Data-centre operators who rent out single-processor machines need a 1U single-socket rack server that packs many drives into one rack unit. It runs day and night in a machine room, takes cool air at the front and is cabled at the rear. Technicians must change drives and power supplies while it runs, without tools. With the server drawn out on its rails, opening it and changing a fan must need no tools either. One failed fan must not stop it.

It is a mid-priced product: piece cost matters more than tooling. The maker is a sheet-metal and electronics assembler with no welding line, and final assembly is by hand.

| Item | Target or limit |
|---|---|
| Volume | 20,000 a year |
| Rack, EIA-310 | one unit, 44.45 mm; opening 450; panel 482.6; holes 465.1 apart |
| Existing slide rails | take studs with 7 mm heads and 4.5 mm necks, 100, 341, 550 and 672 mm behind the post face |
| Depth behind post face, handles included | 870 mm at most |
| Projection before post face | 40 mm at most |
| Mass, fully fitted | 16 kg at most |
| Drives | ten, 69.85 x 100.45 x 15 mm, 9 W each |
| Force to close a drive bay | 40 N at most, with 100 N needed to seat the drive |
| Processor | one, 360 W; lid under 95 °C with 35 °C inlet air |
| Memory | twelve DDR5 modules, 6 W each |
| Air temperature rise | 20 K at most at 760 W |
| Existing power supplies | two, 80 x 39.6 x 185 mm, 1100 W at 12 V; either one carries the server |
| Expansion | one OCP NIC 3.0 card, one low-profile and one full-height PCIe card |
| Pull on each front ear | 100 N |
| Safety and radio emission | IEC 62368-1; CISPR 32 class A |

**Design reasoning**

**Spending 43 mm of height**

Height decides almost everything. I make the body 43 mm high, which leaves 1.45 mm to the next server. With 1.0 mm skins there are 41 mm inside.

The skins are galvanised steel. The pan and cover together weigh about 5.3 kg, and I expect 14 kg for the whole server. Skins of 1.5 mm would add about 2.6 kg and break the 16 kg limit, so 1.0 mm it is. Stiffness comes from folds and pressed ribs.

A 2.5-inch drive is 69.85 mm wide, so it cannot stand on edge. Lying flat, with a bay pitch of 74 mm, six across would need 444 mm, more than the body's width. Five across take 370 mm and leave about 58 mm at the right for ports and the power button. Ten drives therefore mean two rows.

Each tray is 15.8 mm high on an 18 mm pitch, which leaves 2.2 mm between rows. A full shelf of 0.8 mm sheet would cut that to 1.4 mm. Instead, small bridges pressed out of the upright dividers guide the trays, and the whole gap takes a conductive foam gasket, squeezed from 3 mm to 2.2. The upper row ends at 38 mm. A bare 0.8 mm lintel there meets the upper gaskets, and the last 3.2 mm under the top skin becomes an extra air inlet behind a slotted strip.

**Seating a drive with one finger**

The drive is screwed into a steel U whose front is a perforated shield. Pushing 100 N home by hand fails the 40 N limit, so the front handle is a lever. Its claw enters a window in the divider about 8.5 mm from the pivot, and the handle's free end is 60.5 mm away on the other side. The finger force is 100 x 8.5 / (60.5 + 8.5), about 12 N.

The claw then carries about 88 N, and the short stem behind it sees about 40 MPa. That is close to what a moulded plastic can take, so the handle is die-cast in zinc. The red catch is moulded polycarbonate on a leaf 1.6 mm thick and 6 mm wide. Bending it 1.6 mm over 17 mm takes about 5 N. A torsion spring swings the released handle out.

**Moving 760 W through a slot**

Processor, memory, drives and fans make 360 + 72 + 90 + 150 = 672 W; the rest of the 760 W is for boards and cards. A rise of 20 K needs 760 / (1.15 x 1005 x 20) = 0.033 m³/s, or 33 l/s.

Fans at the rear would blow straight out, but beside the supplies there are only about 266 mm, and six 40 mm fans at a 46 mm pitch need 276. The ports would have no place at all. So the fans stand in a row behind the drives. They are bought twin-rotor units rated 15 l/s each in free air: 90 l/s for six, 75 for five. Back pressure will take much of that; I estimate 38 l/s in the server.

Each fan has moulded end frames whose pegs drop into notches in a steel cage. Its plug rides on the rear frame, so fan and plug lift out together. The cage's rear wall stays closed at the two unused places, so air cannot run back there.

The processor sits behind the fans with six memory modules on each side. The sink has 24.6 mm of fin height. A plain 6 mm copper base would spread the heat, but would cost 3.1 mm of fin and add about 0.3 kg. I use a 2.9 mm copper base with four flattened heat pipes running across it in notches of the fins. Six sprung shoulder screws press it down. Each spring gives 18 N/mm x 3.5 mm = 63 N, about 380 N in all, whatever the fitter's torque. A moulded baffle closes the ways round the sink and narrows those between the modules.

**Power and cards at the rear**

The two supplies stand side by side at the left rear in a riveted bay. At 760 W and 12 V the current is 63 A, so the board links are bought 100 A connectors. Separate fan, power and port boards keep the costly system board smaller.

Expansion cards must lie flat, so two riser cards turn their sockets sideways. The network card slides in underneath, on a moulded guide.

**Closing and holding the box**

A cover with ordinary screws would need a tool. Mine drops on with six studs in J-slots and slides 10 mm forward, which puts the studs under the slot lips. A lever in the cover has a fork over a fixed post 10 mm below its pivot; 45° of swing gives 10 x tan 45° = 10 mm of travel. The cover's front tongues go under the fixed roof, and dimples every 50 mm along the walls keep the overlaps in contact.

At the front, each ear has a steel bracket that stops on the post and a sprung hook that catches the rail. A pull tab lifts the hook.

**Making and assembling it**

At 20,000 a year, stamping dies pay for the sheet parts. That asks for one thickness per part, bend radii of one thickness and tabs cut from the same blank. Moulded parts have draft on their deep walls and side cores only for pin holes. With no welding line, the chassis is riveted, with countersunk heads flush outside.

The order is: standoffs and rail studs into the pan; dividers, rear wall, supply bay and port shield; port panel, roof and backplane; fan cage; slot blanks; boards; processor, sink, memory and baffle; fans, risers, ears, supplies and network card; trays; then lintel, vent strip and cover with its latch.

**Check against the brief**

- Rack fit: met. Height 43 mm, panel 482.6, holes 465.1 apart. The stud heads measure 439.7 mm across in the 450 opening.
- Rails: met, with eight studs at the four given stations.
- Depth: met, 782 mm behind the post face to the supply handles.
- Projection: met with the drive handles shut, 35.5 mm to the pull tabs and about 38.6 mm while they are pulled.
- Mass: met by estimate, 14 kg of the 16 allowed. The two expansion cards are not in that sum and have 2 kg left.
- Ten drives, one processor, twelve modules, two supplies: met for room and power; the drives' fast data lanes are not drawn, and their connectors and the cables' way past the fans must be laid out before release. Either supply's 1100 W covers 760 W.
- Closing force: met by calculation. It is about 13 N with the finger 5 mm in from the handle's end, plus a few newtons for the catch.
- Processor lid: to be tested. I estimate 83 °C, and 86 °C with one fan out.
- Air rise: to be tested. The estimated 38 l/s gives 17 K.
- One failed fan: not shown. Air can blow back through the dead fan, so the flow that the other five leave must be worked out against the 33 l/s needed, then tested. The fans' life in day-and-night use must be asked of their maker.
- Tool-free service of supplies, cover and fans: met. Each supply has a sprung latch and a handle, the cover opens by its lever, and the fans lift out by hand.
- Tool-free change of drives: missed for a bare drive; met only with spare drives kept ready in trays. Putting a bare drive into a tray takes a screwdriver and four screws. Before release, sprung pins in the tray must take the place of the screws, and their spring has still to be worked out. The tray's own sides can't serve: to clear a pin 1.5 mm long at the front holes, 26 mm from the fold, a side would see over 500 MPa, far past its yield. A separate spring has only 0.75 mm between tray and divider.
- Network card: met. A 76 x 115 mm card slides in from the rear to its socket and is held by a thumb screw.
- Low-profile card: missed. The bracket's seat is on the wall's outer face, and a card up to 68.9 mm tall cannot pass the opening, 62.8 x 13 mm, to reach the riser inside.
- Full-height card: missed. Its opening has the screw lug on the side next to the left riser, but a standard card has its bracket tab at the edge away from its contacts. Before release, the full-height opening must move toward its riser, in line with the card, and both must run out at the rear wall's top and seat the bracket inside, with the lug away from the riser, so that a riser goes in from above with its card; until then they stay blanked. The wall loses contact with the cover there, which the emission test must include, and the pegs that locate the riser cages must move to what is left of the wall's top. Under each cage that is only about 9.5 mm, too little for two pegs 26 mm apart, so how both cages are located has still to be worked out.
- Ear pull: the bracket sees about 90 MPa at its first rivet hole, which is safe: DX51D has a tensile strength of at least 270 MPa and usually yields at over half of that. The pan's wall at those rivets is only 1.0 mm thick, and its stress must be worked out before release. The screws in the plastic ear and the hook's pin are to be tested.
- Safety and radio emission: to be tested.
- Cost: not costed.

The model doesn't yet have the changes due before release: its drives are still screwed into their trays, their fast data lanes are not laid out, and its card openings and riser pegs are unchanged.

Three trade-offs remain. The baffle favours the processor, leaving only 0.4 to 0.7 mm beside each memory module at the comb, so module temperatures need measuring. The cover's vents open into the 1.45 mm gap when another server sits above, so the rear wall must carry most of the air, and the lid and air-rise tests must be run with a server above. And the vent strip is riveted on and shuts the lintel in, so neither is field-replaceable.

design.py (build123d, millimetres) builds the pieces and their assembly, and ends with product, the parts list, where each made piece names the folder of its shop programs. Its other words: bodies: what moves as one, the first standing still; joins: how the copies of a body hold; joints: a tree, each at 0 in the pose drawn; stops: copies that meet at the end of a range; followers: pushed along until they touch; springs: their two ends; cables: drawn only; order: each copy with the way it comes from, and how far; show: about six seconds of the product at work; pushed: stays until it is moved on; limbs: a latch, tab or flap that bends as part of its piece; yearly: how many are made in a year; spec: the ratings, loads, sizes and flows of such a product; tools: tool points with their payload. Part 1 of 3:

FILE: design.py
"""1U single-socket rack server. y = 0 is the face of the rack's posts; chassis sheets are drawn where they lie."""
from math import acos, atan2, copysign, cos, degrees, hypot, prod, radians, sin, sqrt, tan

from build123d import *


# Chassis
WIDTH, HEIGHT, DEPTH, FACE = 434.4, 43, 738, -24
SKIN, INNER = 1.0, 0.8  # sheet of pan, roof and cover; of the pieces inside
DIMPLE, DIMPLES = (2, 0.25), [(y, 36) for y in range(60, DEPTH, 50)]  # the walls touch the skirts by these
WALL_X, WALL_TOP, SKIRT_Z, ROOF_END = WIDTH / 2 - SKIN - DIMPLE[1], 41.1, 29.5, 81
WALL_IN, CEILING = WALL_X - SKIN, HEIGHT - SKIN
RIVET_HOLE, RIVET_HEAD, STAKE_RIM = 3.2, 4.3, 0.6
STUD_TAIL, STUD_NECK, STUD_GAP, STUD_HEAD = 3.1, 4.5, 2.2, 7
RAIL_STUDS = [(y, 20) for y in (100, 341, 550, 672)]
FLOOR_RIB, FLOOR_RIBS = (150, 8, 1.5), [(x, y) for x in (-100, 70) for y in (140, 168)]
# Cover and its latch
COVER_SLIDE, COVER_LIFT, COVER_STUDS = 10, 40, [(y, 35) for y in (135, 330, 530)]
COVER_VENTS = [((36, 665), 21, 15), ((158, 657), 12, 17), ((-86, 500), 6, 7), ((-129, 483), 5, 3)]
TONGUES, TONGUE_W, TONGUE_DIMPLE = (-204, 34), 170, (2, 0.3)  # the cover's front goes under the roof and touches its dimples
ROOF_DIMPLES = [(x + TONGUE_W * (i + 0.5) / 4, ROOF_END - 4) for x in TONGUES for i in range(4)]
COVER_RIB, COVER_RIB_AT = (155, 3, 0.8), (-108, 458)
LATCH_AT, LATCH_SEAT, LATCH_WINDOW, LATCH_RIVETS = (3.5, 199), (19, 82, 1), (17, 66), (-37, 37)
LEVER_W, CUP_TONGUE, TONGUE_SWING = 13.6, -27.5, 5
LEVER_PIVOT, LEVER_ARM, LEVER_SWING, POST_D = (26, 39), 10, 45, 3
POST_Y, POST_Z = LATCH_AT[1] + LEVER_PIVOT[0], LEVER_PIVOT[1] - LEVER_ARM
# Drive bays, for SFF-8201 2.5-inch drives
BAY_PITCH, ROW_PITCH, TRAY_Z = 74, 18, 2
DIVIDERS = [-212.5 + i * BAY_PITCH for i in range(6)]
BAYS = [(x + BAY_PITCH / 2, TRAY_Z + row * ROW_PITCH) for row in range(2) for x in DIVIDERS[:-1]]
FLANGE_X, ROOF_RIVETS, STRIP_RIVET = 6, (19, 40.5, 62), -5
DRIVE_W, DRIVE_L, DRIVE_H, DRIVE_END, DRIVE_Z = 69.85, 100.45, 15, 103, 0.8
DRIVE_HOLES = [(DRIVE_END - y, DRIVE_Z + 3) for y in (14, 90.6)]
PLUG_X, PLUG_Z, PLUG_DEPTH = 4.8, DRIVE_Z + 3.5, 5  # SFF-8639 plug
TRAY_X, TRAY_H, SHIELD_Y = DRIVE_W / 2 + 0.12 + INNER, DRIVE_Z + DRIVE_H, -15.3
HANDLE_H, HANDLE_T, HANDLE_SWING, PIVOT, PIN_D = 17.6, 1.5, 45, (28.5, -19.5), 2
HANDLE_X, CLAW_H = (-32, 35.5), 4.8
TRAY_RIB, TRAY_RIB_AT = (64, 3, 0.45), (50, 12.6)  # runs on the divider, above the neighbour's claw
HANDLE_WINDOWS = [(-24.8, 10), (-4.5, 24), (16, 11)]  # middle, width
CATCH_RIVET, CATCH_SWING = (-3, TRAY_H / 2), 5.3
COIL_R, COIL_WIRE, COIL_TURNS, COIL_PITCH, COIL_LEG, COIL_Z = 1.6, 0.5, 16, 0.57, 5.5, 3.2
LEDGE = (14, 1.8, 1.6)  # bridges that guide the trays
LEDGES = {s: [(y + 9 * s, TRAY_Z + row * ROW_PITCH - 1.1) for y in (10, 48, 86) for row in (1, 2)] for s in (-1, 1)}
RUNNER, RUNNERS = (2.5, 104, 0.8), [(x - 2.3, 42) for x in DIVIDERS[1:]]  # floor ribs under the lower trays
SILL, SILLS = (54, 2.5, 0.8), [(x, PIVOT[1] + 0.5) for x, _ in BAYS[:5]]  # the gaskets press the lower trays on these
LINTEL_Z, LINTEL_LAP = TRAY_Z + 2 * ROW_PITCH, -18.5
BACKPLANE_Y, BACKPLANE_SCREWS = 107, (10, 33)
# Ears: EIA-310 panel and holes
PANEL_W, RACK_HOLES, RACK_HOLE_Z = 482.6, 465.1, (HEIGHT / 2 - 15.875, HEIGHT / 2 + 15.875)
EAR_W, EAR_FRONT, EAR_WALL, BRACKET_T = 24, -35, 1.5, 1.5
EAR_X, EAR_RIVETS = (PANEL_W - EAR_W) / 2, [(24, 10), (24, 33), (12, HEIGHT / 2)]
HOOK_PIVOT, HOOK_SWING, HOOK_SLOT, HOOK_SPRING_Z = (-28, 13.5), 9, 10, 21.5
TAB_Z = 31.4
EAR_SCREWS, EAR_SEAT = [(s * 6.1, HEIGHT / 2) for s in (-1, 1)], (3.3, 5.5)
HOOK_SPRING = dict(wire=0.5, outer=5, active_coils=5, free_length=11, fitted_length=8)
# Port panel
PANEL_X, PANEL_FRONT, PANEL_BACK, PANEL_WALL, PANEL_BOARD = (158.7, 217), -26, -11, 1.5, -12
PANEL_VGA, PANEL_USB, PANEL_SERVICE, PANEL_PINHOLE = (176, 11), [(171, 23.5), (193, 23.5)], (206, 11), (204.5, 20)
POWER_BUTTON, PANEL_LAMP = (166.5, 35), (193, 35)
PANEL_SCREWS, PANEL_DIMPLE, PANEL_PLUG = [(180.5, 33), (207, 32.5), (196.8, 10.5)], (6.5, 2), (179, 17.5)
PANEL_RIVETS = [(177, -2), (206, -2)]
STRIP_RIVETS = [(x + FLANGE_X, STRIP_RIVET) for x in DIVIDERS] + [(x, STRIP_RIVET) for x, _ in PANEL_RIVETS]
USB_CUT, USB_PAIR_CUT, LAN_CUT = (14, 6.6), (14, 15.8), (16.8, 14.4)
# Fans: 40 x 56, holes 32 apart
FAN_X, FAN_Y, FAN_Z, FAN, FAN_L, FAN_HOLES = (-76, -30, 37, 83, 129, 175), 221, 21.8, 40, 56, 32
FAN_PEGS = [(s * FAN_HOLES / 2, k * FAN_HOLES / 2) for s in (-1, 1) for k in (-1, 1)]
FRAME_W, FRAME_T, FAN_FLANGE, PEG_D, CAGE_X = 45, 1.8, 3.5, 3.5, 198
PLUG_TONGUE, PLUG_TONGUE_Z, PLUG_EAR = (2.4, 6), 14.6, 2
CAGE_Y = FAN_L / 2 + FRAME_T + 0.3 + INNER
FAN_PLUGS = [(x - FAN_HOLES / 2, FAN_Y + CAGE_Y + 4.2) for x in FAN_X]
CAGE_RIVETS = [(x, FAN_Y + y) for x in (-180, -53, LATCH_AT[0], 106) for y in (-22, 22)]
CABLE_X, CABLE_Z, FOAM_T = (CAGE_X + WALL_IN) / 2, 24, 5
# Boards, all at one level; each screw earths its board to the pan
BOARD_Z, BOARD_T, CARD_T = 3, 2.0, 1.6
BOARD_TOP = BOARD_Z + BOARD_T
BOARDS = {
    "system": ([(-137, 299), (207, 299), (207, 616), (130, 616), (130, 626), (-38, 626), (-38, 565), (-137, 565)],
               [(-131, 372), (-131, 440), (36, 305), (200, 305), (184, 412), (-50, 540), (100, 600), (201, 588), (-100, 305), (-15, 612)]),
    "io": ([(-38, 628), (129, 628), (129, 736), (-38, 736)], [(-18, 645), (113, 640), (-31, 718), (123, 704)]),
    "fan": ([(-185, 253), (200, 253), (200, 296), (-185, 296)], [(-150, 280), (57, 285), (140, 278)]),
    "power": ([(-207, 441), (-139, 441), (-139, 565), (-207, 565)], [(-200, 460), (-200, 535), (-147, 535)])}
KNOBS = {"io": [(63, 688)], "fan": [(-32, 277)], "system": [], "power": []}
LINK_L, IO_LINK, POWER_LINK = 64, (45, 627), (-138, 487)
CABLE_PLUGS = {"fan in": (-150, 290), "fan out": (-128, 405), "drive power": (-95, 522), "data 1": (150, 312), "data 2": (172, 312), "panel": (195, 470)}
BACKPLANE_PLUGS = [(DIVIDERS[i] - 5, 21.5) for i in (1, 3, 4)]
# Processor, sink and memory
CPU, CPU_SIZE, LID_SIZE, SOCKET_TOP, CPU_TOP = (36, 421), (72, 75.4), (68, 71), 10, 14
PAD_T, FILM_T, BACKPLATE_T = 0.2, 0.2, 1.5
SINK_W, SINK_L, SINK_T, SINK_SCREWS = 90, 118, 2.9, [(x, y) for x in (-34, 0, 34) for y in (-52, 52)]
FIN_L, FIN_H, FIN_T, FIN_PITCH, FIN_COUNT = 92, 24.6, 0.3, 1.5, 60
PIPE_W, PIPE_H, PIPES = 8, 3, (-27, -9, 9, 27)
SINK_SPRING = dict(wire=1.3, outer=8.6, active_coils=4, free_length=14.5, fitted_length=11)
DIMM_L, DIMM_H, DIMM_T, DIMM_SEAT = 133.35, 31.25, 1.27, 2  # JEDEC DDR5 module
DIMM_X = [CPU[0] + s * (53 + 8 * i) for s in (-1, 1) for i in range(6)]
BAFFLE_Y, BAFFLE_Z, BAFFLE_T, BAFFLE_TAB = (352, 423), 38.6, 1.6, (395, 20)
# Supplies: the maker's own size, with an IEC 60320 C14 inlet
PSU_W, PSU_H, PSU_L, PSU_Y, PSU_X, PSU_EDGE_Z = 80, 39.6, 185, 567, (-174.3, -92.1), 9
PSU_GAP, PSU_BARB, PSU_HUB, PSU_INLET = 0.7, (722, 10), (20, PSU_H / 2), (-15, 19)
PSU_Z, BARB_WINDOW = SKIN, (8.8, 8)
PSU_WALL = PSU_X[1] + PSU_W / 2 + PSU_GAP
PSU_FOOT_RIVETS, PSU_LEG_RIVETS = [(PSU_WALL + 6, y) for y in (580, 648, 716)], [(559, 9), (559, 17)]
# Rear wall: PCIe brackets 79.2 and 120 x 18.42, OCP NIC 3.0 card 76 x 115
REAR_IN, REAR_RIVETS, REAR_SIDE_RIVET = DEPTH - INNER, [(x, DEPTH - 6.5) for x in (-4, 60, 84)], (DEPTH - 6.5, 25.5)
REAR_LAN, REAR_USB_PAIR, REAR_VGA, REAR_USB = (107, 11.8), (38.8, 12.5), (10.6, 11.3), (-17.6, 8.5)  # ports stand on one board
REAR_VENTS = [((69, 11.5), 4, 12), ((122, 11.5), 4, 3), ((-17, 29.5), 5, 10), ((205, 29.5), 3, 2), ((-39, 11.5), 4, 3)]
REAR_DIMPLE, REAR_DIMPLES = (2.5, CEILING - WALL_TOP), [(x, DEPTH - 8) for x in (-40, 52, 82, 112, 204)]  # touch the cover
SLOT_Z, SLOT_H, BLANK_W, LUG_HOLE = 30, 13, 18.42, 6.5
LOW_SLOT, HIGH_SLOT = (194, 79.2), (11, 120)  # place of the screw tab, length
BLANK_LOOP = (15.4, 2, 2.3)  # bridges over the blanks' tongues
BLANK_LOOPS = {1: (SLOT_Z, LOW_SLOT[0] - LOW_SLOT[1] + 3), -1: (SLOT_Z, sum(HIGH_SLOT) - 3)}
RISER_X, RISER_Y, RISER_EDGE, RISER_SLOT, RISER_FOOT = (-31.5, 123.5), (516, 712), (562, 84), (640, 25), 8
GRIP_PEGS, GRIP_PEG = [(-6, 5.5), (6, 5.5)], 2.6  # from the riser's screw
RISER_SCREWS, RISER_PEGS = [(530, 31), (703, 31)], [(32, DEPTH - 8), (58, DEPTH - 8)]
NIC_X, NIC_W, NIC_L, NIC_Z, NIC_SCREW = 171, 76, 115, 3.2, (134.5, 12)
NIC_RIVETS, NIC_LIPS = [(NIC_X, 655), (NIC_X, 715)], (652, 683, 714)

ADD, CUT, DRAFT = Mode.ADD, Mode.SUBTRACT, 0.6
UP, DOWN, LEFT, RIGHT, FORE, AFT = (0, 0, 1), (0, 0, -1), (-1, 0, 0), (1, 0, 0), (0, -1, 0), (0, 1, 0)
CENTRE = [(0, 0)]
FLOOR_RIVETS = {"dividers": [(x + FLANGE_X, y) for x in DIVIDERS for y in ROOF_RIVETS[::2]], "fan cage": CAGE_RIVETS,
                "supply bay": PSU_FOOT_RIVETS, "rear wall": REAR_RIVETS, "port shield": PANEL_RIVETS}
STANDOFFS = [p for key, (_, screws) in BOARDS.items() for p in screws + KNOBS[key]]


# Sketch planes and features
def top(z):
    """Sketch in x, y; grows upward."""
    return Plane.XY.offset(z)


def front(y):
    """Sketch in x, z; grows toward the front."""
    return Plane.XZ.offset(-y)


def side(x):
    """Sketch in y, z; grows to the right."""
    return Plane.YZ.offset(x)


def span(middle, size):
    return middle - size / 2, middle + size / 2


def block(x, y, z, mode=ADD):
    with Locations((min(x), min(y), min(z))):
        Box(abs(x[1] - x[0]), abs(y[1] - y[0]), abs(z[1] - z[0]), align=Align.MIN, mode=mode)


def pads(plane, places, size, depth, mode=ADD, r=0, taper=0):
    """A circle (one size) or a rectangle (two) at each place, extruded."""
    with BuildSketch(plane) as sketch:
        with Locations(*places):
            if not isinstance(size, tuple):
                Circle(size / 2)
            elif r:
                RectangleRounded(*size, r)
            else:
                Rectangle(*size)
    solids = extrude(sketch.sketch, abs(depth), plane.z_dir * depth, mode=Mode.PRIVATE).solids()
    if taper:
        root = Plane(plane.origin, z_dir=plane.z_dir * depth)
        solids = [s.draft(s.faces().filter_by(root, reverse=True), root, taper) for s in solids]
    add(list(solids), mode=mode)


def prism(plane, outline, depth, mode=ADD, r=0):
    with BuildSketch(plane) as sketch:
        Polygon(*outline, align=None)
        if r:
            fillet(sketch.vertices(), r)
    extrude(sketch.sketch, abs(depth), plane.z_dir * depth, mode=mode)


def folded(plane, line, depth, t):
    """Sheet along its middle line, bent at a radius of one thickness."""
    points = [Vector(p) for p in line]
    ways = [(b - a).normalized() for a, b in zip(points, points[1:])]
    across = [w.cross(Vector(UP)) * t / 2 for w in ways]
    with BuildSketch(plane) as sketch:
        with BuildLine():
            for s in (-1, 1):
                start = points[0] + across[0] * s
                for corner, a, b, m, n in zip(points[1:], ways, ways[1:], across, across[1:]):
                    reach = 1.5 * t * tan(radians(a.get_angle(b)) / 2)
                    straight = Line(start, corner - a * reach + m * s)
                    start = TangentArc(straight @ 1, corner + b * reach + n * s, tangent=a) @ 1
                Line(start, points[-1] + across[-1] * s)
            for i in (0, -1):
                Line(points[i] - across[i], points[i] + across[i])
        make_face()
    extrude(sketch.sketch, abs(depth), plane.z_dir * depth)


def honeycomb(plane, fields, flats, pitch, keep=lambda u, v: True, turned=False):
    """Fields (middle, holes in a row, rows) of staggered hexagonal vents; turned, the rows stand upright."""
    places = []
    for (u, v), count, rows in fields:
        grid = [((i - (count - 1 - j % 2) / 2) * pitch, (j - (rows - 1) / 2) * pitch * sqrt(3) / 2) for j in range(rows) for i in range(count - j % 2)]
        places += [(u + p[turned], v + p[not turned]) for p in grid]
    with BuildSketch(plane.offset(-1.2 * SKIN)) as sketch:
        with Locations(*[p for p in places if keep(*p)]):
            RegularPolygon(flats / 2, 6, major_radius=False, rotation=0 if turned else 30)
    extrude(sketch.sketch, 2.4 * SKIN, mode=CUT)


def rivet_seats(plane, places, way, t, hole=RIVET_HOLE, head=RIVET_HEAD):
    """Countersunk holes in the face on this plane; the metal lies that way."""
    pads(plane, places, hole, way * t, CUT)
    pads(plane, places, head, way * (head - hole) / 2, CUT, taper=45)


def collars(plane, places, way, t, d=3, h=1.0):
    """Tapped collars that stand that way on the face."""
    pads(plane, places, d + t, way * h)
    pads(plane.offset(-way * t), places, d, way * (t + h), CUT)


def emboss(plane, places, form, way, t):
    """A flat top of form[:-1], form[-1] high, with walls at 45 degrees."""
    *flat, h = form
    root, r = (flat[0] + 2 * h, 0) if len(flat) == 1 else ((flat[0] + 2 * h, flat[1] + 2 * h), h + 1)
    pads(plane, places, root, way * h, r=r, taper=45)
    pads(plane.offset(-way * t), places, root, way * h, CUT, r=r, taper=45)


def bridges(plane, places, form, way, t):
    """Strips along the plane's first axis, cut free at both sides and raised that way."""
    length, w, h = form
    for u, v in places:
        section = Plane(plane.from_local_coords((u, v + w / 2)), x_dir=plane.x_dir, z_dir=-plane.y_dir)
        for root, mode in ((0, ADD), (-way * t, CUT)):
            prism(section, [(-length / 2, root), (h - length / 2, root + way * h), (length / 2 - h, root + way * h), (length / 2, root)], w, mode)


def stakes(plane, places, size, through, staked):
    """Plastic pegs that pass through so much; heat spreads their ends into heads after fitting."""
    sides, high = size if isinstance(size, tuple) else (size, size), copysign(STAKE_RIM, through)
    head = tuple(s + 2 * STAKE_RIM for s in sides)
    pads(plane, places, size, through + (0 if staked else high * prod(head) / prod(sides)), taper=DRAFT)
    if staked:
        pads(plane.offset(through), places, head if isinstance(size, tuple) else head[0], high)


def d_shape(middle, w, h):
    """The outline of a D-sub shell, sides at 10 degrees."""
    u, v, lean = *middle, h * tan(radians(10))
    return [(u - w / 2 + lean, v - h / 2), (u + w / 2 - lean, v - h / 2), (u + w / 2, v + h / 2), (u - w / 2, v + h / 2)]


def vga_cut(plane, middle, depth):
    """Room for the plug's shell and for the two screw posts."""
    prism(plane, d_shape(middle, 19.6, 10.6), depth, CUT, r=2)
    pads(plane, [middle], (30.8, 5.8), depth, CUT, r=2.8)


# Chassis
def make_pan():
    x = WALL_X - SKIN / 2
    with BuildPart() as pan:
        folded(front(DEPTH), [(-x, WALL_TOP), (-x, SKIN / 2), (x, SKIN / 2), (x, WALL_TOP)], DEPTH - PANEL_BACK - 0.5, SKIN)
        block(span(0, 2 * (WALL_IN - SKIN)), (FACE + SKIN, 0), (0, SKIN))
        rivet_seats(top(0), sum(FLOOR_RIVETS.values(), NIC_RIVETS), 1, SKIN)
        pads(top(0), STANDOFFS, 4.2, SKIN, CUT)
        emboss(top(SKIN), RUNNERS, RUNNER, 1, SKIN)
        emboss(top(SKIN), SILLS, SILL, 1, SKIN)
        emboss(top(SKIN), FLOOR_RIBS, FLOOR_RIB, 1, SKIN)
        for s in (-1, 1):
            emboss(side(s * WALL_X), DIMPLES, DIMPLE, s, SKIN)
        pads(side(-WALL_X), RAIL_STUDS, STUD_TAIL, 2 * WALL_X, CUT)
        pads(side(-WALL_X), EAR_RIVETS, RIVET_HOLE, 2 * WALL_X, CUT)
        for y, z in COVER_STUDS:  # J-slots
            a, b, low, high = y - STUD_NECK / 2, y + COVER_SLIDE + STUD_NECK / 2, *span(z, STUD_NECK + 0.6)
            prism(side(-WALL_X), [(a, low), (b, low), (b, HEIGHT), (b - 5.5, HEIGHT), (b - 5.5, high), (a, high)], 2 * WALL_X, CUT, r=1)
        rivet_seats(side(-WALL_X), PSU_LEG_RIVETS, 1, SKIN)
        rivet_seats(side(WALL_X), [REAR_SIDE_RIVET], -1, SKIN)
        pads(side(-WALL_X), [PSU_BARB], BARB_WINDOW, SKIN, CUT, r=0.5)
        block(span(0, WIDTH), span(BAFFLE_TAB[0], BAFFLE_TAB[1] + 0.4), (BAFFLE_Z, HEIGHT), CUT)
    return pan.part


def make_divider():
    t, x, low, high, back = INNER, FLANGE_X + 4.5, SKIN + INNER / 2, CEILING - INNER / 2, BACKPLANE_Y - INNER / 2
    with BuildPart() as divider:
        folded(front(70), [(x, low), (0, low), (0, high), (x, high)], 80, t)
        block(span(0, t), (FACE + SKIN, BACKPLANE_Y - 2 * t), (SKIN + 2 * t, CEILING - 2 * t))
        block((-t, t), (FACE, LINTEL_LAP + 0.1), (LINTEL_Z - 0.3, LINTEL_Z + t + 0.1), CUT)
        folded(top(5), [(0, 100), (0, back), (x, back)], 33, t)
        pads(top(0), [(FLANGE_X, y) for y in ROOF_RIVETS[::2]], RIVET_HOLE, 3, CUT)
        pads(top(HEIGHT), [(FLANGE_X, y) for y in (STRIP_RIVET, *ROOF_RIVETS)], RIVET_HOLE, -3, CUT)
        collars(front(BACKPLANE_Y - t), [(FLANGE_X, z) for z in BACKPLANE_SCREWS], 1, t)
        pads(side(-t), [(PIVOT[1] + 3.2, TRAY_Z + row * ROW_PITCH + TRAY_H / 2) for row in range(2)], (7, 6), 2 * t, CUT, r=0.4)  # seats of the claws
        for s, places in LEDGES.items():
            bridges(side(s * t / 2), places, LEDGE, s, t)
    return divider.part


def skirted(y0, y1):
    x, z = WIDTH / 2 - SKIN / 2, HEIGHT - SKIN / 2
    folded(front(y1), [(-x, SKIRT_Z), (-x, z), (x, z), (x, SKIRT_Z)], y1 - y0, SKIN)


def make_roof():
    with BuildPart() as roof:
        skirted(33, ROOF_END)
        block(span(0, WIDTH - 4 * SKIN), (0, ROOF_END), (CEILING, HEIGHT))
        rivet_seats(top(HEIGHT), [(x + FLANGE_X, y) for x in DIVIDERS for y in ROOF_RIVETS], -1, SKIN)
        pads(top(HEIGHT), [(-170, 48)], 5, -SKIN, CUT)
        emboss(top(CEILING), ROOF_DIMPLES, TONGUE_DIMPLE, -1, SKIN)
    return roof.part

def make_vent_strip():
    y, z, left, right = FACE + SKIN / 2, HEIGHT - SKIN / 2, -WIDTH / 2, DIVIDERS[-1] + INNER / 2
    with BuildPart() as strip:
        folded(side(left), [(-0.1, z), (y, z), (y, LINTEL_Z)], right - left, SKIN)
        block((left, DIVIDERS[0]), (FACE, FACE + SKIN), (SKIN, CEILING - SKIN))  # this leg lies on the first divider's edge
        block((left, WIDTH / 2), (FACE + 2 * SKIN, -0.1), (CEILING, HEIGHT))
        block((right + SKIN, WIDTH / 2), (PANEL_FRONT, -0.1), (CEILING, HEIGHT))  # over the port panel
        vents = [(x + (i + 0.5) * BAY_PITCH / 13, HEIGHT - 0.6) for x in DIVIDERS[:-1] for i in range(13)]
        pads(front(FACE + 3), vents, (3.4, 6), 4, CUT)
        rivet_seats(top(HEIGHT), STRIP_RIVETS, -1, SKIN)
    return strip.part


def make_bay_lintel():
    """Bare metal for the upper trays' gaskets; half-lapped into the dividers and shut in by the vent strip."""
    with BuildPart() as lintel:
        block((DIVIDERS[0] - 2, DIVIDERS[-1] + INNER / 2), (FACE + SKIN + 0.1, -14), (LINTEL_Z, LINTEL_Z + INNER))
        pads(top(LINTEL_Z), [(x, LINTEL_LAP + 5) for x in DIVIDERS], (1.4, 10), INNER, CUT)
    return lintel.part

def make_cover():
    z, start = HEIGHT - SKIN / 2, ROOF_END + 0.2
    with BuildPart() as cover:
        skirted(start, DEPTH)
        step = SKIN + TONGUE_DIMPLE[1]
        for x in TONGUES:
            block((x - 1.5, x + TONGUE_W + 1.5), (start, start + 5), (CEILING, HEIGHT), CUT)
            folded(side(x), [(start + 8, z), (start + 1 + step / tan(radians(25)), z), (start + 1, z - step), (start - 8, z - step)], TONGUE_W, SKIN)
        pads(side(-WIDTH / 2), COVER_STUDS, STUD_TAIL, WIDTH, CUT)
        emboss(top(CEILING), [LATCH_AT], LATCH_SEAT, -1, SKIN)
        emboss(top(CEILING), [COVER_RIB_AT], COVER_RIB, -1, SKIN)
        pads(top(HEIGHT), [LATCH_AT], LATCH_WINDOW, -3, CUT, r=1)
        pads(top(HEIGHT), [(LATCH_AT[0], LATCH_AT[1] + y) for y in LATCH_RIVETS], RIVET_HOLE, -3, CUT)
        honeycomb(top(HEIGHT), COVER_VENTS, 4.3, 6)
    return cover.part


def make_stud(upset=True):
    """Shouldered stud, riveted through one skin."""
    tail, head = STUD_TAIL - 0.1, (4.2, 0.4)
    with BuildPart() as stud:
        pads(top(0), CENTRE, STUD_NECK, STUD_GAP)
        pads(top(STUD_GAP), CENTRE, STUD_HEAD, 1.7)
        fillet(stud.edges().sort_by(Axis.Z)[-1], 0.5)
        pads(top(0), CENTRE, tail, -SKIN - (0 if upset else head[1] * (head[0] / tail) ** 2))
        if upset:
            pads(top(-SKIN), CENTRE, head[0], -head[1])
    return stud.part


def make_latch_cup():
    """Its tongue holds the lever down."""
    (w, length), wall = (s - 0.4 for s in LATCH_WINDOW), 1.2
    with BuildPart() as cup:
        pads(top(CEILING), CENTRE, (LATCH_SEAT[0] - 0.2, LATCH_SEAT[1] - 0.2), SKIN, r=1)
        for y, size, floor in ((0, length, 33.5), (-22.8, 20, 26)):
            pads(top(CEILING), [(0, y)], (w, size), floor - CEILING, r=1, taper=DRAFT)
        for y, size, floor in ((0, length, 33.5), (-22.8, 20, 26)):
            pads(top(HEIGHT), [(0, y)], (w - 2 * wall, size - 2 * wall), floor + wall - HEIGHT, CUT, taper=DRAFT)
        block(span(0, 9), (LEVER_PIVOT[0] - 13.5, LEVER_PIVOT[0] + 5.3), (33, 35), CUT)  # the fork's way
        block(span(0, 8), (CUP_TONGUE - 0.2, CUP_TONGUE + 1.5), (25, 28), CUT)  # under the barb
        tongue = [(-2, 26), (-0.05, 26), (-0.2, 41.2), (0.8, 41.2), (0.8, 41.7), (0, HEIGHT), (-1.6, HEIGHT)]
        prism(side(-4), [(CUP_TONGUE + y, z) for y, z in tongue], 8)
        rivet_seats(top(HEIGHT), [(0, y) for y in LATCH_RIVETS], -1, SKIN)
        pads(side(-w), [LEVER_PIVOT], POST_D, 2 * w, CUT)
    return cup.part


def make_latch_lever():
    """About its pivot."""
    high, nose = HEIGHT - LEVER_PIVOT[1], CUP_TONGUE - LEVER_PIVOT[0]
    with BuildPart() as lever:
        block(span(0, LEVER_W), (nose + 1.2, 3.5), (high - 2, high))
        block(span(0, LEVER_W), (nose, nose + 3), (0.6, high - 2))
        pads(top(high - 2), CENTRE, (LEVER_W - 0.1, 6), -4.9, taper=1.5)
        pads(top(high - 2), [(s * (LEVER_W / 2 - 1), nose / 2 + 1) for s in (-1, 1)], (1.8, -nose - 0.4), -6.1, taper=1.5)  # ribs, which stop on the cup's floor
        pads(top(high - 2), CENTRE, (8.4, 9), -18, taper=1.3)  # fork
        pads(top(-16), CENTRE, (9.4, POST_D + 0.4), 12.5, CUT, taper=1.3)
        block(span(0, 9), (0, 5), (-17, -13.6), CUT)  # the rear tine is short, so that the open cover lifts off
        pads(top(high), [(0, nose + 7)], (9, 21), -2, CUT, r=3, taper=2)  # finger hole, open to the tongue
        pads(side(-10), CENTRE, POST_D + 0.3, 20, CUT)
    return lever.part


# Drive tray: x from the middle of its bay, z from its underside
def make_tray_frame():
    t, x, y, (px, py) = INNER, TRAY_X - INNER / 2, SHIELD_Y + INNER / 2, PIVOT
    nose, end = FACE + HANDLE_T + 0.4, TRAY_X - 2.3 * t
    stop = [(px + ((py - FACE - HANDLE_T) + v * cos(radians(HANDLE_SWING))) / sin(radians(HANDLE_SWING)), py + v) for v in (-1.9, 4)]  # the open handle lies on this edge
    with BuildPart() as frame:
        folded(top(2 * t), [(-x, 95), (-x, y), (x, y), (x, 95)], TRAY_H - 4 * t, t)
        for s in (-1, 1):
            block((s * TRAY_X, s * (TRAY_X - t)), (SHIELD_Y + 3 * t, 95), (0, TRAY_H))
            emboss(side(s * TRAY_X), [TRAY_RIB_AT], TRAY_RIB, s, t)
            rivet_seats(side(s * TRAY_X), DRIVE_HOLES, -s, t)
        folded(side(-end), [(nose, t / 2), (y, t / 2), (y, TRAY_H - t / 2), (nose, TRAY_H - t / 2)], 2 * end, t)
        for z in (0, TRAY_H - t):
            block((end, x - 0.4), (nose, y - 1.5 * t - 0.2), (z, z + t))
        prism(top(0), [(px + 1.1, FACE), (px + 1.1, nose), *stop, (stop[1][0], FACE)], TRAY_H, CUT)
        prism(top(0), [(-end, nose), (HANDLE_X[0] + 1, nose), (-end, nose + 2)], TRAY_H, CUT)
        pads(top(0), [PIVOT], PIN_D, TRAY_H, CUT)
        block((px + 0.5, 40), (FACE, -10), span(TRAY_H / 2, 5.6), CUT)  # the claw's way
        block((-40, -32), (FACE, -10), span(TRAY_H / 2, 6.6), CUT)  # the catch's way
        honeycomb(front(SHIELD_Y), [((-3.4, TRAY_H / 2), 15, 3)], 2.8, 3.6)
        rivet_seats(side(-TRAY_X), [CATCH_RIVET], 1, t)
    return frame.part


def make_tray_handle():
    (px, py), back, (left, right) = PIVOT, FACE + HANDLE_T, HANDLE_X
    with BuildPart() as handle:
        prism(top(0), [(left, FACE), (right - 1.4, FACE), (right, back - 0.5), (right, back), (left, back)], HANDLE_H)
        for x, w in HANDLE_WINDOWS:
            pads(front(back), [(x, HANDLE_H / 2)], (w, 8), HANDLE_T, CUT, r=0.6)
        for z in (INNER + 1.05, TRAY_H - INNER - 1.05):  # ribs with the pivot's eyes, and lips for the catch
            pads(front(back), [((left - 1.3 + px + 2.6) / 2, z)], (px + 2.6 - left + 1.3, 1.7), -5.7, taper=DRAFT)
        prism(top(0), [(left, back), (left, back + 0.3), (left - 1.3, back + 0.3), (left - 1.3, back + 0.9), (left, back + 3), (left + 2, back + 6), (left - 2, back + 6), (left - 2, back)], TRAY_H, CUT)
        pads(front(back), [(px + 4.2, TRAY_H / 2)], (3.8, TRAY_H - 2 * INNER - 0.8), -2, taper=DRAFT)  # heel
        pads(front(back), [(right - 1.6, TRAY_H / 2)], (3.2, 5), back - py - 2.2, taper=DRAFT)
        block((right - 2, right + 2.1), (py, py + 2.2), span(TRAY_H / 2, CLAW_H))  # claw
        pads(top(0), [PIVOT], PIN_D + 0.2, HANDLE_H, CUT)
    return handle.part


def make_tray_catch():
    """The red bar is pushed to the left."""
    wall = INNER - TRAY_X
    with BuildPart() as catch:
        prism(top(0), [(-35, FACE - 1), (-33.4, FACE - 1), (-32.4, FACE + 0.2), (-32.4, FACE + 1.7), (-35, FACE + 1.7)], HANDLE_H)
        block((wall + 0.8, wall + 2.4), (FACE + 1, -6), span(TRAY_H / 2, 6))
        block((wall, wall + 2.4), span(CATCH_RIVET[0], 8), span(TRAY_H / 2, 6))
        pads(side(wall), [CATCH_RIVET], RIVET_HOLE, 3, CUT)
    return catch.part


def make_tray_gasket():
    """3 high, squeezed by the tray or the lintel above."""
    with BuildPart() as gasket:
        pads(top(TRAY_H), [(-2, PIVOT[1] + 0.5)], (58, 4), ROW_PITCH - TRAY_H, taper=20)
    return gasket.part


def coil_legs():
    """Each leg's angle from straight left, so that its tip lies on the handle or on the shield."""
    reach = hypot(COIL_R, COIL_LEG)
    gaps = PIVOT[1] - FACE - HANDLE_T, SHIELD_Y - PIVOT[1]
    return [90 - degrees(acos((gap - COIL_WIRE / 2) / reach)) - degrees(atan2(COIL_R, COIL_LEG)) for gap in gaps]


def coil_ends():
    """Root and tip of the handle's leg, then of the frame's."""
    rise = COIL_PITCH * (COIL_TURNS + (180 - sum(coil_legs())) / 360)
    for s, a, z in zip((-1, 1), map(radians, coil_legs()), (0, rise)):
        root = Vector(COIL_R * sin(a), s * COIL_R * cos(a), z)
        yield root, root + Vector(-cos(a), s * sin(a), 0) * COIL_LEG


def make_tray_spring():
    """Torsion spring."""
    ends = list(coil_ends())
    with BuildPart() as spring:
        pads(top(-COIL_WIRE / 2), CENTRE, 2 * COIL_R + COIL_WIRE + 0.02, ends[1][0].Z + COIL_WIRE + 0.02)
        pads(top(-1), CENTRE, 2 * COIL_R - COIL_WIRE - 0.02, TRAY_H, CUT)
        for root, tip in ends:
            pads(Plane(root + Vector(0, 0, 0.01), z_dir=tip - root), CENTRE, COIL_WIRE, COIL_LEG)
    return spring.part


def make_drive():
    with BuildPart() as drive:
        block(span(0, DRIVE_W), (DRIVE_END - DRIVE_L, DRIVE_END), (DRIVE_Z, TRAY_H))
        for s in (-1, 1):
            pads(side(s * DRIVE_W / 2), DRIVE_HOLES, 3, -s * 5, CUT)
        pads(top(DRIVE_Z), [(s * 61.72 / 2, y) for s in (-1, 1) for y, _ in DRIVE_HOLES], 3, 6, CUT)
        pads(front(DRIVE_END), [(PLUG_X, PLUG_Z - 0.5)], (47, 9), PLUG_DEPTH, CUT)
        pads(front(DRIVE_END - 0.3), [(PLUG_X, PLUG_Z)], (40, 1.2), PLUG_DEPTH)
    return drive.part


def make_backplane_rail():
    y, z = BACKPLANE_Y + BOARD_T + INNER / 2, WALL_TOP + INNER / 2
    with BuildPart() as rail:
        block((DIVIDERS[0] + 1.5, DIVIDERS[-1] + 10.5), (y + 1.5 * INNER, y + 13), span(z, INNER))
        for x in DIVIDERS:
            folded(side(x + FLANGE_X - 4.5), [(y + 5, z), (y, z), (y, BACKPLANE_SCREWS[1] - 4)], 9, INNER)
        pads(front(y + 1), [(x + FLANGE_X, BACKPLANE_SCREWS[1]) for x in DIVIDERS], 3.8, 2, CUT)
    return rail.part


# Ears: x from the middle of the ear, outward
def make_ear_bracket():
    t, inner = BRACKET_T, WALL_X + BRACKET_T / 2 - EAR_X
    with BuildPart() as bracket:
        folded(top(1.2), [(inner, 32), (inner, -t / 2), (EAR_W / 2 - 0.4, -t / 2)], HEIGHT - 2.4, t)
        pads(front(0), [(RACK_HOLES / 2 - EAR_X, z) for z in RACK_HOLE_Z], 5.5, t, CUT)  # for the rail's pins
        pads(front(0), [(0, HEIGHT / 2)], (2, HOOK_SLOT), t, CUT)
        rivet_seats(front(0), EAR_SCREWS, 1, t, *EAR_SEAT)
        rivet_seats(side(inner + t / 2), EAR_RIVETS, -1, t)
    return bracket.part


def make_ear():
    back, wall, deep = -BRACKET_T, EAR_WALL, -BRACKET_T - EAR_FRONT
    with BuildPart() as ear:
        pads(front(back), [(0, HEIGHT / 2)], (EAR_W, HEIGHT), deep, r=1, taper=DRAFT)
        pads(front(back), [(0, HEIGHT / 2)], (EAR_W - 2 * wall, HEIGHT - 2 * wall), deep - wall, CUT, taper=DRAFT)
        pads(front(EAR_FRONT + wall), [(0, 38.2)], (EAR_W - 1.4 * wall, 7.6), -15, taper=DRAFT)  # finger pocket
        pads(front(EAR_FRONT), [(0, 37)], (EAR_W - 4 * wall, 8), -15, CUT, taper=DRAFT)
        pads(front(EAR_FRONT), [(0, 32.4)], (EAR_W - 2 * wall - 0.8, 4.2), -wall, CUT)
        for s in (-1, 1):  # cheeks for the hook
            pads(front(EAR_FRONT + wall), [(s * 1.75, HOOK_PIVOT[1] - 1)], (1.5, 9), -8.5, taper=DRAFT)
        pads(front(EAR_FRONT + wall), [(0, HOOK_SPRING_Z)], 3.4, -2)
        pads(front(EAR_FRONT + wall), EAR_SCREWS, 6.5, wall - deep, taper=DRAFT)  # bosses
        pads(front(back), EAR_SCREWS, 2.4, deep - wall, CUT, taper=DRAFT)
        pads(side(-EAR_W), [HOOK_PIVOT], PIN_D, 2 * EAR_W, CUT)
    return ear.part


def make_ear_hook():
    """Bell crank; its barb drops behind the rail's catch."""
    (y, z), low, seat = HOOK_PIVOT, HEIGHT / 2 - HOOK_SLOT / 2, EAR_FRONT + EAR_WALL + HOOK_SPRING["fitted_length"]
    high = z + (low + HOOK_SLOT - z) * cos(radians(HOOK_SWING)) - (-y) * sin(radians(HOOK_SWING))  # meets the slot's top when pulled
    tang = span(HOOK_SPRING_Z, 3)
    with BuildPart() as hook:
        prism(side(-BRACKET_T / 2), [(y - 3.8, z - 4), (y + 5, z - 4), (y + 14, low), (4, low), (4, low - 3), (6, low - 3), (16, high - 2), (16, high), (seat + 6, high),
                                     (seat + 6, 31), (seat, 31), (seat, tang[1]), (seat - 2.5, tang[1]), (seat - 2.5, tang[0]), (seat, tang[0]), (seat, z + 4), (y - 3.8, z + 4)], BRACKET_T, r=0.5)
        pads(side(-1), [HOOK_PIVOT, (seat + 3, 28.2)], PIN_D + 0.3, 2, CUT)  # the second hole anchors the tab
    return hook.part


def make_ear_tab():
    """Moulded over the hook's upper arm."""
    y = EAR_FRONT + EAR_WALL + HOOK_SPRING["fitted_length"] + 3
    hook, reach = make_ear_hook(), y + 4 - EAR_FRONT
    with BuildPart() as tab:
        for middle, size, w in (((EAR_FRONT + 0.4, TAB_Z + 1.1), (1.8, 2.2), 19.4), ((EAR_FRONT + reach / 2, TAB_Z + 0.8), (reach, 1.4), 15), ((y, TAB_Z - 2.3), (8.6, 7), 4.2)):
            for s in (-1, 1):
                pads(side(0), [middle], size, s * w / 2, taper=DRAFT)
        add(hook, mode=CUT)
    return tab.part


# Port panel
def make_port_panel():
    wall, middle, size = PANEL_WALL, (sum(PANEL_X) / 2, HEIGHT / 2), (PANEL_X[1] - PANEL_X[0], HEIGHT - 2 * SKIN - 0.2)
    face, deep = front(PANEL_FRONT), PANEL_BACK - PANEL_FRONT
    with BuildPart() as panel:
        pads(front(PANEL_BACK), [middle], size, deep, r=0.8, taper=DRAFT)
        pads(front(PANEL_BACK), [middle], (size[0] - 2 * wall, size[1] - 2 * wall), deep - wall, CUT, taper=DRAFT)
        boss = PANEL_BOARD - CARD_T - PANEL_FRONT - wall
        pads(front(PANEL_FRONT + wall), PANEL_SCREWS, 6, -boss, taper=DRAFT)
        pads(front(PANEL_BOARD - CARD_T), PANEL_SCREWS, 2.35, boss, CUT, taper=DRAFT)
        vga_cut(face, PANEL_VGA, -wall)
        pads(face, PANEL_USB, USB_CUT, -wall, CUT, r=0.5)
        pads(face, [PANEL_SERVICE], (10.8, 9.8), -wall, CUT, r=0.5)
        pads(face, [PANEL_PINHOLE, PANEL_LAMP], 3.6, -wall, CUT)
        pads(face, [POWER_BUTTON], (10.8, 5.8), -wall, CUT, r=2.8)
    return panel.part


def make_port_shield():
    """Carries the front board and closes the metal behind the panel."""
    t, y = INNER, PANEL_BOARD + PANEL_DIMPLE[1]
    with BuildPart() as shield:
        folded(side(170), [(3, SKIN + t / 2), (y + t / 2, SKIN + t / 2), (y + t / 2, CEILING - t / 2), (-1, CEILING - t / 2)], 43, t)
        block((DIVIDERS[-1] + t / 2 + 0.2, WALL_IN - 0.2), (y, y + t), (SKIN + 2 * t, CEILING - 2 * t))
        emboss(front(y), PANEL_SCREWS, PANEL_DIMPLE, 1, t)
        pads(front(y + t), PANEL_SCREWS, 3.2, 4, CUT)
        pads(front(y + t), [PANEL_PLUG], (17, 9), t, CUT, r=1)
        pads(top(0), PANEL_RIVETS, RIVET_HOLE, 3, CUT)
        pads(top(HEIGHT), STRIP_RIVETS[-2:], RIVET_HOLE, -3, CUT)
    return shield.part


def make_button():
    """The switch's moving cap; z from the front board's face."""
    with BuildPart() as button:
        pads(top(7), CENTRE, 3, 2.5)
        pads(top(9.5), CENTRE, (11.8, 6.8), 1, r=1)
        pads(top(10.5), CENTRE, (10, 5), 2.3, r=2.4)
    return button.part


def make_switch():
    with BuildPart() as switch:
        pads(top(0), CENTRE, (7, 7), 9)
        pads(top(6.5), CENTRE, 3.1, 3, CUT)
    return switch.part


# Fans
def make_fan_cage():
    t, z, y, flaps = INNER, SKIN + INNER / 2, CAGE_Y - INNER / 2, [(s, LATCH_AT[0] + s * 6) for s in (-1, 1)]
    with BuildPart() as cage:
        folded(side(-CAGE_X), [(FAN_Y - y, 41.7), (FAN_Y - y, z), (FAN_Y + y, z), (FAN_Y + y, 41.7)], 2 * CAGE_X, t)
        pads(front(FAN_Y + 40), [(x, 25) for x in FAN_X], (FAN_HOLES + PEG_D + 0.4, 42), 80, CUT, r=1.5)
        block((-CAGE_X, FAN_X[0] - 28), (0, FAN_Y - CAGE_Y + t), (10, HEIGHT), CUT)  # low wall at the empty places
        block(span(LATCH_AT[0], 23), (0, FAN_Y), (24, HEIGHT), CUT)  # the latch cup's way
        for s, x in flaps:  # two flaps carry the cover's post
            block((x - s * 1.5 * t, x + s * 32.5), span(FAN_Y, 37), (0, 3), CUT)
            folded(front(FAN_Y + 17), [(x - s * 3, z), (x, z), (x, POST_Z + 3.8)], 34, t)
        pads(side(-10), [(POST_Y, POST_Z)], POST_D, 30, CUT)
        pads(top(0), CAGE_RIVETS, RIVET_HOLE, 3, CUT)
    return cage.part


def make_fan_frame(plug=False, staked=True):
    """Pegs are staked through the fan's flange on one side and run in the cage's notch on the other."""
    with BuildPart() as frame:
        pads(top(0), CENTRE, (FRAME_W, FAN - 0.2), FRAME_T, r=1, taper=DRAFT)
        pads(top(FRAME_T), [(0, FAN / 2 - 0.8)], (18, 1.1), 3, taper=DRAFT)  # finger grip
        pads(top(FRAME_T), CENTRE, 37, -FRAME_T, CUT, taper=DRAFT)
        stakes(top(0), FAN_PEGS, PEG_D - 0.2, -FAN_FLANGE, staked)
        pads(top(FRAME_T), FAN_PEGS, PEG_D, 1.8, taper=DRAFT)
        if plug:
            stakes(top(FRAME_T), [(FAN_HOLES / 2, PLUG_TONGUE_Z)], PLUG_TONGUE, 1.8 + PLUG_EAR, staked)
    return frame.part


def make_fan(length=FAN_L):
    """Frame and both rotors, drawn as one"""
    with BuildPart() as fan:
        pads(top(-length / 2), CENTRE, (FAN, FAN), length, r=2.5)
        for z in (-length / 4, length / 4):
            pads(top(z - length / 4 + FAN_FLANGE), CENTRE, (FAN + 2, FAN + 2), length / 2 - 2 * FAN_FLANGE, CUT)
        pads(top(-length / 2), CENTRE, FAN - 0.2, length)
        pads(top(-length / 2), CENTRE, 38, length, CUT)
        pads(top(-length / 2), FAN_PEGS, PEG_D, length, CUT)
        pads(top(1 - length / 2), CENTRE, 20, length - 2)
        for z, pitch in ((-length / 4, 40), (length / 4, -40)):
            with Locations((0, 0, z)), PolarLocations(14.4, 5), Locations(Rot(pitch, 0, 0)):
                Box(9.7, 0.8, 7)
    return fan.part

def make_fan_plug():
    z = FAN_Z + PLUG_TONGUE_Z
    with BuildPart() as plug:
        block(span(0, 7), span(0, 7), (BOARD_TOP + 10, z - 5))
        block(span(0, 5), span(0, 3), (BOARD_TOP + 4, z - 5))
        block(span(0, 7), (-3.5, PLUG_EAR - 3.5), span(z, 10))
        pads(front(0), [(0, z)], tuple(s + 0.2 for s in PLUG_TONGUE), 4, CUT)
    return plug.part


def make_cable_foam():
    with BuildPart() as foam:
        pads(top(0), [(0, HEIGHT / 2)], (WALL_IN - CAGE_X, HEIGHT - 2 * SKIN), FOAM_T, r=1)
        pads(top(0), [(0, CABLE_Z)], (3.5, 18), FOAM_T, CUT, r=1.7)  # grips the cables
    return foam.part


# Boards
def bare_board(outline, screws, t):
    prism(top(0), outline, t, r=1)
    pads(top(0), screws, 3.5, t, CUT)

def make_board(key):
    outline, screws = BOARDS[key]
    with BuildPart() as board:
        bare_board(outline, screws + KNOBS[key], BOARD_T)
        if key == "system":
            pads(top(0), [(CPU[0] + x, CPU[1] + y) for x, y in SINK_SCREWS], 6, BOARD_T, CUT)
    return board.part


def make_backplane():
    left, right = DIVIDERS[0] + 0.5, DIVIDERS[-1] + 11
    with BuildPart() as board:
        bare_board([(left, 2), (right, 2), (right, 40.5), (left, 40.5)], [(x + FLANGE_X, z) for x in DIVIDERS for z in BACKPLANE_SCREWS], BOARD_T)
        pads(top(0), [(x + 2, z + 13.3) for x, z in BAYS], (52, 8), BOARD_T, CUT, r=2)  # air windows
    return board.part


def make_front_board():
    left, right = PANEL_X[0] + 2, PANEL_X[1] - 2
    with BuildPart() as board:
        bare_board([(left, 3.2), (right, 3.2), (right, 39.8), (left, 39.8)], PANEL_SCREWS, CARD_T)
    return board.part


def make_riser_card():
    (a, b), (c, d) = RISER_Y, span(*RISER_EDGE)
    with BuildPart() as card:
        bare_board([(a, 16.5), (c, 16.5), (c, RISER_FOOT), (d, RISER_FOOT), (d, 16.5), (b, 16.5), (b, 39.5), (a, 39.5)], RISER_SCREWS, CARD_T)
    return card.part


# Processor, sink and memory: about the processor's middle
def make_cpu_socket():
    with BuildPart() as socket:
        pads(top(BOARD_TOP), CENTRE, (89, 117), SOCKET_TOP - BOARD_TOP, r=4)
        pads(top(SOCKET_TOP), CENTRE, CPU_SIZE, -2, CUT)
        pads(top(BOARD_TOP), SINK_SCREWS, 4.4, 10, CUT)
    return socket.part


def make_cpu():
    with BuildPart() as cpu:
        pads(top(SOCKET_TOP), CENTRE, CPU_SIZE, -2)
        pads(top(SOCKET_TOP), CENTRE, LID_SIZE, CPU_TOP - PAD_T - SOCKET_TOP, r=3)
    return cpu.part


def make_thermal_pad():
    with BuildPart() as pad:
        pads(top(CPU_TOP), CENTRE, LID_SIZE, -PAD_T, r=3)
    return pad.part


def make_backplate():
    """Lies under the board and takes the sink's screws."""
    face = top(BOARD_Z - FILM_T)
    with BuildPart() as plate:
        pads(face, CENTRE, (SINK_W - 4, SINK_L + 2), -BACKPLATE_T, r=4)
        pads(face, CENTRE, (36, 40), -BACKPLATE_T, CUT, r=3)
        collars(face, SINK_SCREWS, 1, BACKPLATE_T, d=4, h=1.5)
    return plate.part


def make_insulator():
    """Keeps the backplate off the board's vias."""
    with BuildPart() as film:
        pads(top(0), CENTRE, (SINK_W - 2, SINK_L + 4), FILM_T, r=5)
        pads(top(0), CENTRE, (34, 38), FILM_T, CUT, r=2)
        pads(top(0), SINK_SCREWS, 6, FILM_T, CUT)
    return film.part


def make_sink_base(t=SINK_T):
    with BuildPart() as base:
        pads(top(CPU_TOP + SINK_T), CENTRE, (SINK_W, SINK_L + 4), -t, r=4)
        pads(top(CPU_TOP + SINK_T), SINK_SCREWS, 6, -t, CUT)
    return base.part


def fin_outline():
    """One fin, with a notch for each pipe."""
    notches = [p for y in PIPES for p in ((y - PIPE_W / 2, 0), (y - PIPE_W / 2, PIPE_H), (y + PIPE_W / 2, PIPE_H), (y + PIPE_W / 2, 0))]
    return [(-FIN_L / 2, 0), *notches, (FIN_L / 2, 0), (FIN_L / 2, FIN_H), (-FIN_L / 2, FIN_H)]


def make_sink_fins():
    with BuildPart() as fins:
        prism(top(0), fin_outline(), (FIN_COUNT - 1) * FIN_PITCH + FIN_T)
        with Locations(*[(0, FIN_H / 2, FIN_T + (FIN_PITCH - FIN_T) / 2 + i * FIN_PITCH) for i in range(FIN_COUNT - 1)]):
            Box(FIN_L, FIN_H - 2 * FIN_T, FIN_PITCH - FIN_T, mode=CUT)
    return fins.part


def make_heat_pipe():
    with BuildPart() as pipe:
        pads(side(-SINK_W / 2), [(0, PIPE_H / 2)], (PIPE_W, PIPE_H), SINK_W, r=1.4)
    return pipe.part


def make_sink_screw():
    head = CPU_TOP + SINK_T + SINK_SPRING["fitted_length"] - SOCKET_TOP
    with BuildPart() as screw:
        pads(top(0), CENTRE, 4, -8.5)
        pads(top(0), CENTRE, 5.6, head)
        pads(top(head), CENTRE, 9, 3)
        pads(top(head + 3), CENTRE, (3, 3), -2, CUT, r=0.8)
    return screw.part


def make_coil(sizes):
    with BuildPart() as coil:
        pads(top(0), CENTRE, sizes["outer"], sizes["fitted_length"])
        pads(top(0), CENTRE, sizes["outer"] - 2 * sizes["wire"], sizes["fitted_length"], CUT)
    return coil.part


def make_dimm_socket():
    with BuildPart() as socket:
        block(span(0, 6.2), span(0, 142), (0, 5.5))
        pads(top(0), [(0, s * 68.5) for s in (-1, 1)], (6.2, 9), 19)
        block(span(0, DIMM_T + 0.06), span(0, DIMM_L + 0.1), (DIMM_SEAT, 20), CUT)
        pads(top(DIMM_SEAT + 14), [(0, s * (DIMM_L / 2 + 0.4)) for s in (-1, 1)], (2, 2), 2)  # the latches' barbs
    return socket.part


def make_dimm():
    with BuildPart() as dimm:
        block(span(0, DIMM_T), span(0, DIMM_L), (DIMM_SEAT, DIMM_SEAT + DIMM_H))
        pads(side(-1), [(s * DIMM_L / 2, DIMM_SEAT + 15.4) for s in (-1, 1)], (3, 3), 2, CUT)
        pads(side(-1.7), [(s * 34, DIMM_SEAT + z) for s in (-1, 1) for z in (11, 24)], (56, 10), 3.4)
        pads(side(-1.7), [(0, DIMM_SEAT + 17.5)], (10, 23), 3.4)  # register and regulator
    return dimm.part


def make_baffle():
    """Hangs in two notches of the pan; its comb throttles the ways between the modules, so that the sink gets its air."""
    (left, _), (right, _), *_ = BOARDS["system"][0]
    b, end, high = BAFFLE_Y[1], WALL_IN - 0.4, BAFFLE_Z + BAFFLE_T
    with BuildPart() as baffle:
        block((-end, end), BAFFLE_Y, (BAFFLE_Z, high))
        block(span(0, 2 * WALL_X - 0.2), span(*BAFFLE_TAB), (BAFFLE_Z, high))
        block((-end, end), span(CPU[1], 1.4), (high, CEILING - 0.2))
        pads(top(BAFFLE_Z), [(0, CPU[1])], (2 * end - 1, 2), SKIN + 0.3 - BAFFLE_Z, taper=DRAFT)
        for middles, w, z in (([(left + right) / 2], right - left + 1, BOARD_TOP + 0.3), ([sum(DIMM_X[i:i + 6]) / 6 for i in (0, 6)], 47, BOARD_TOP + 6),
                              (DIMM_X, 4.2, BAFFLE_Z), ([CPU[0]], SINK_W + 1.4, BAFFLE_Z), ([-CABLE_X, CABLE_X], 6, BAFFLE_Z)):  # board, sockets, modules, sink, cables
            pads(top(z), [(x, CPU[1]) for x in middles], (w, 6), -z, CUT, taper=-DRAFT)
        block(span(CPU[0], SINK_W + 1.4), (CPU[1] - FIN_L / 2 - 0.5, b), (BAFFLE_Z, HEIGHT), CUT)
    return baffle.part


# Supplies: x from the middle, y from the inner end
def make_supply_bay():
    t, z, x, part = INNER, WALL_TOP + INNER / 2, PSU_WALL + INNER / 2, sum(PSU_X) / 2
    with BuildPart() as bay:
        folded(front(DEPTH), [(-WALL_IN - 0.3, z), (x, z), (x, SKIN + 2 * t)], DEPTH - PSU_Y, t)
        folded(front(724), [(x, 10), (x, SKIN + t / 2), (x + 10, SKIN + t / 2)], 724 - 572, t)
        block((-WIDTH, 2 * t - WALL_IN), (PSU_Y, PSU_Y + 1), (0, HEIGHT), CUT)
        folded(front(PSU_Y - 0.5), [(-200, z), (t / 2 - WALL_IN, z), (t / 2 - WALL_IN, 2.5)], 14, t)
        block((2 * t - WALL_IN, -200), (PSU_Y - 1, PSU_Y + 1), span(z, t))
        for y0, y1, s in ((578, 613, 1), (635, 668, 1), (708, DEPTH, -1)):  # flaps that part the two bays
            block((part - s * 1.5 * t, part + s * 41), (y0 - 1.2, y1 + 1.2), (WALL_TOP, HEIGHT), CUT)
            folded(front(y1), [(part - s * 4, z), (part, z), (part, SKIN)], y1 - y0, t)
        pads(top(HEIGHT), [(-182, 589), (-182, 657)], (22, 24), -3, CUT, r=1)
        block((-93, PSU_WALL - 3), (708, DEPTH), (WALL_TOP, HEIGHT), CUT)
        pads(side(part - t), [PSU_BARB], BARB_WINDOW, 2 * t, CUT, r=0.5)
        rivet_seats(side(PSU_WALL), [REAR_SIDE_RIVET], 1, t)
        pads(top(0), PSU_FOOT_RIVETS, RIVET_HOLE, 3, CUT)
        pads(side(-WALL_X), PSU_LEG_RIVETS, RIVET_HOLE, 3, CUT)
    return bay.part
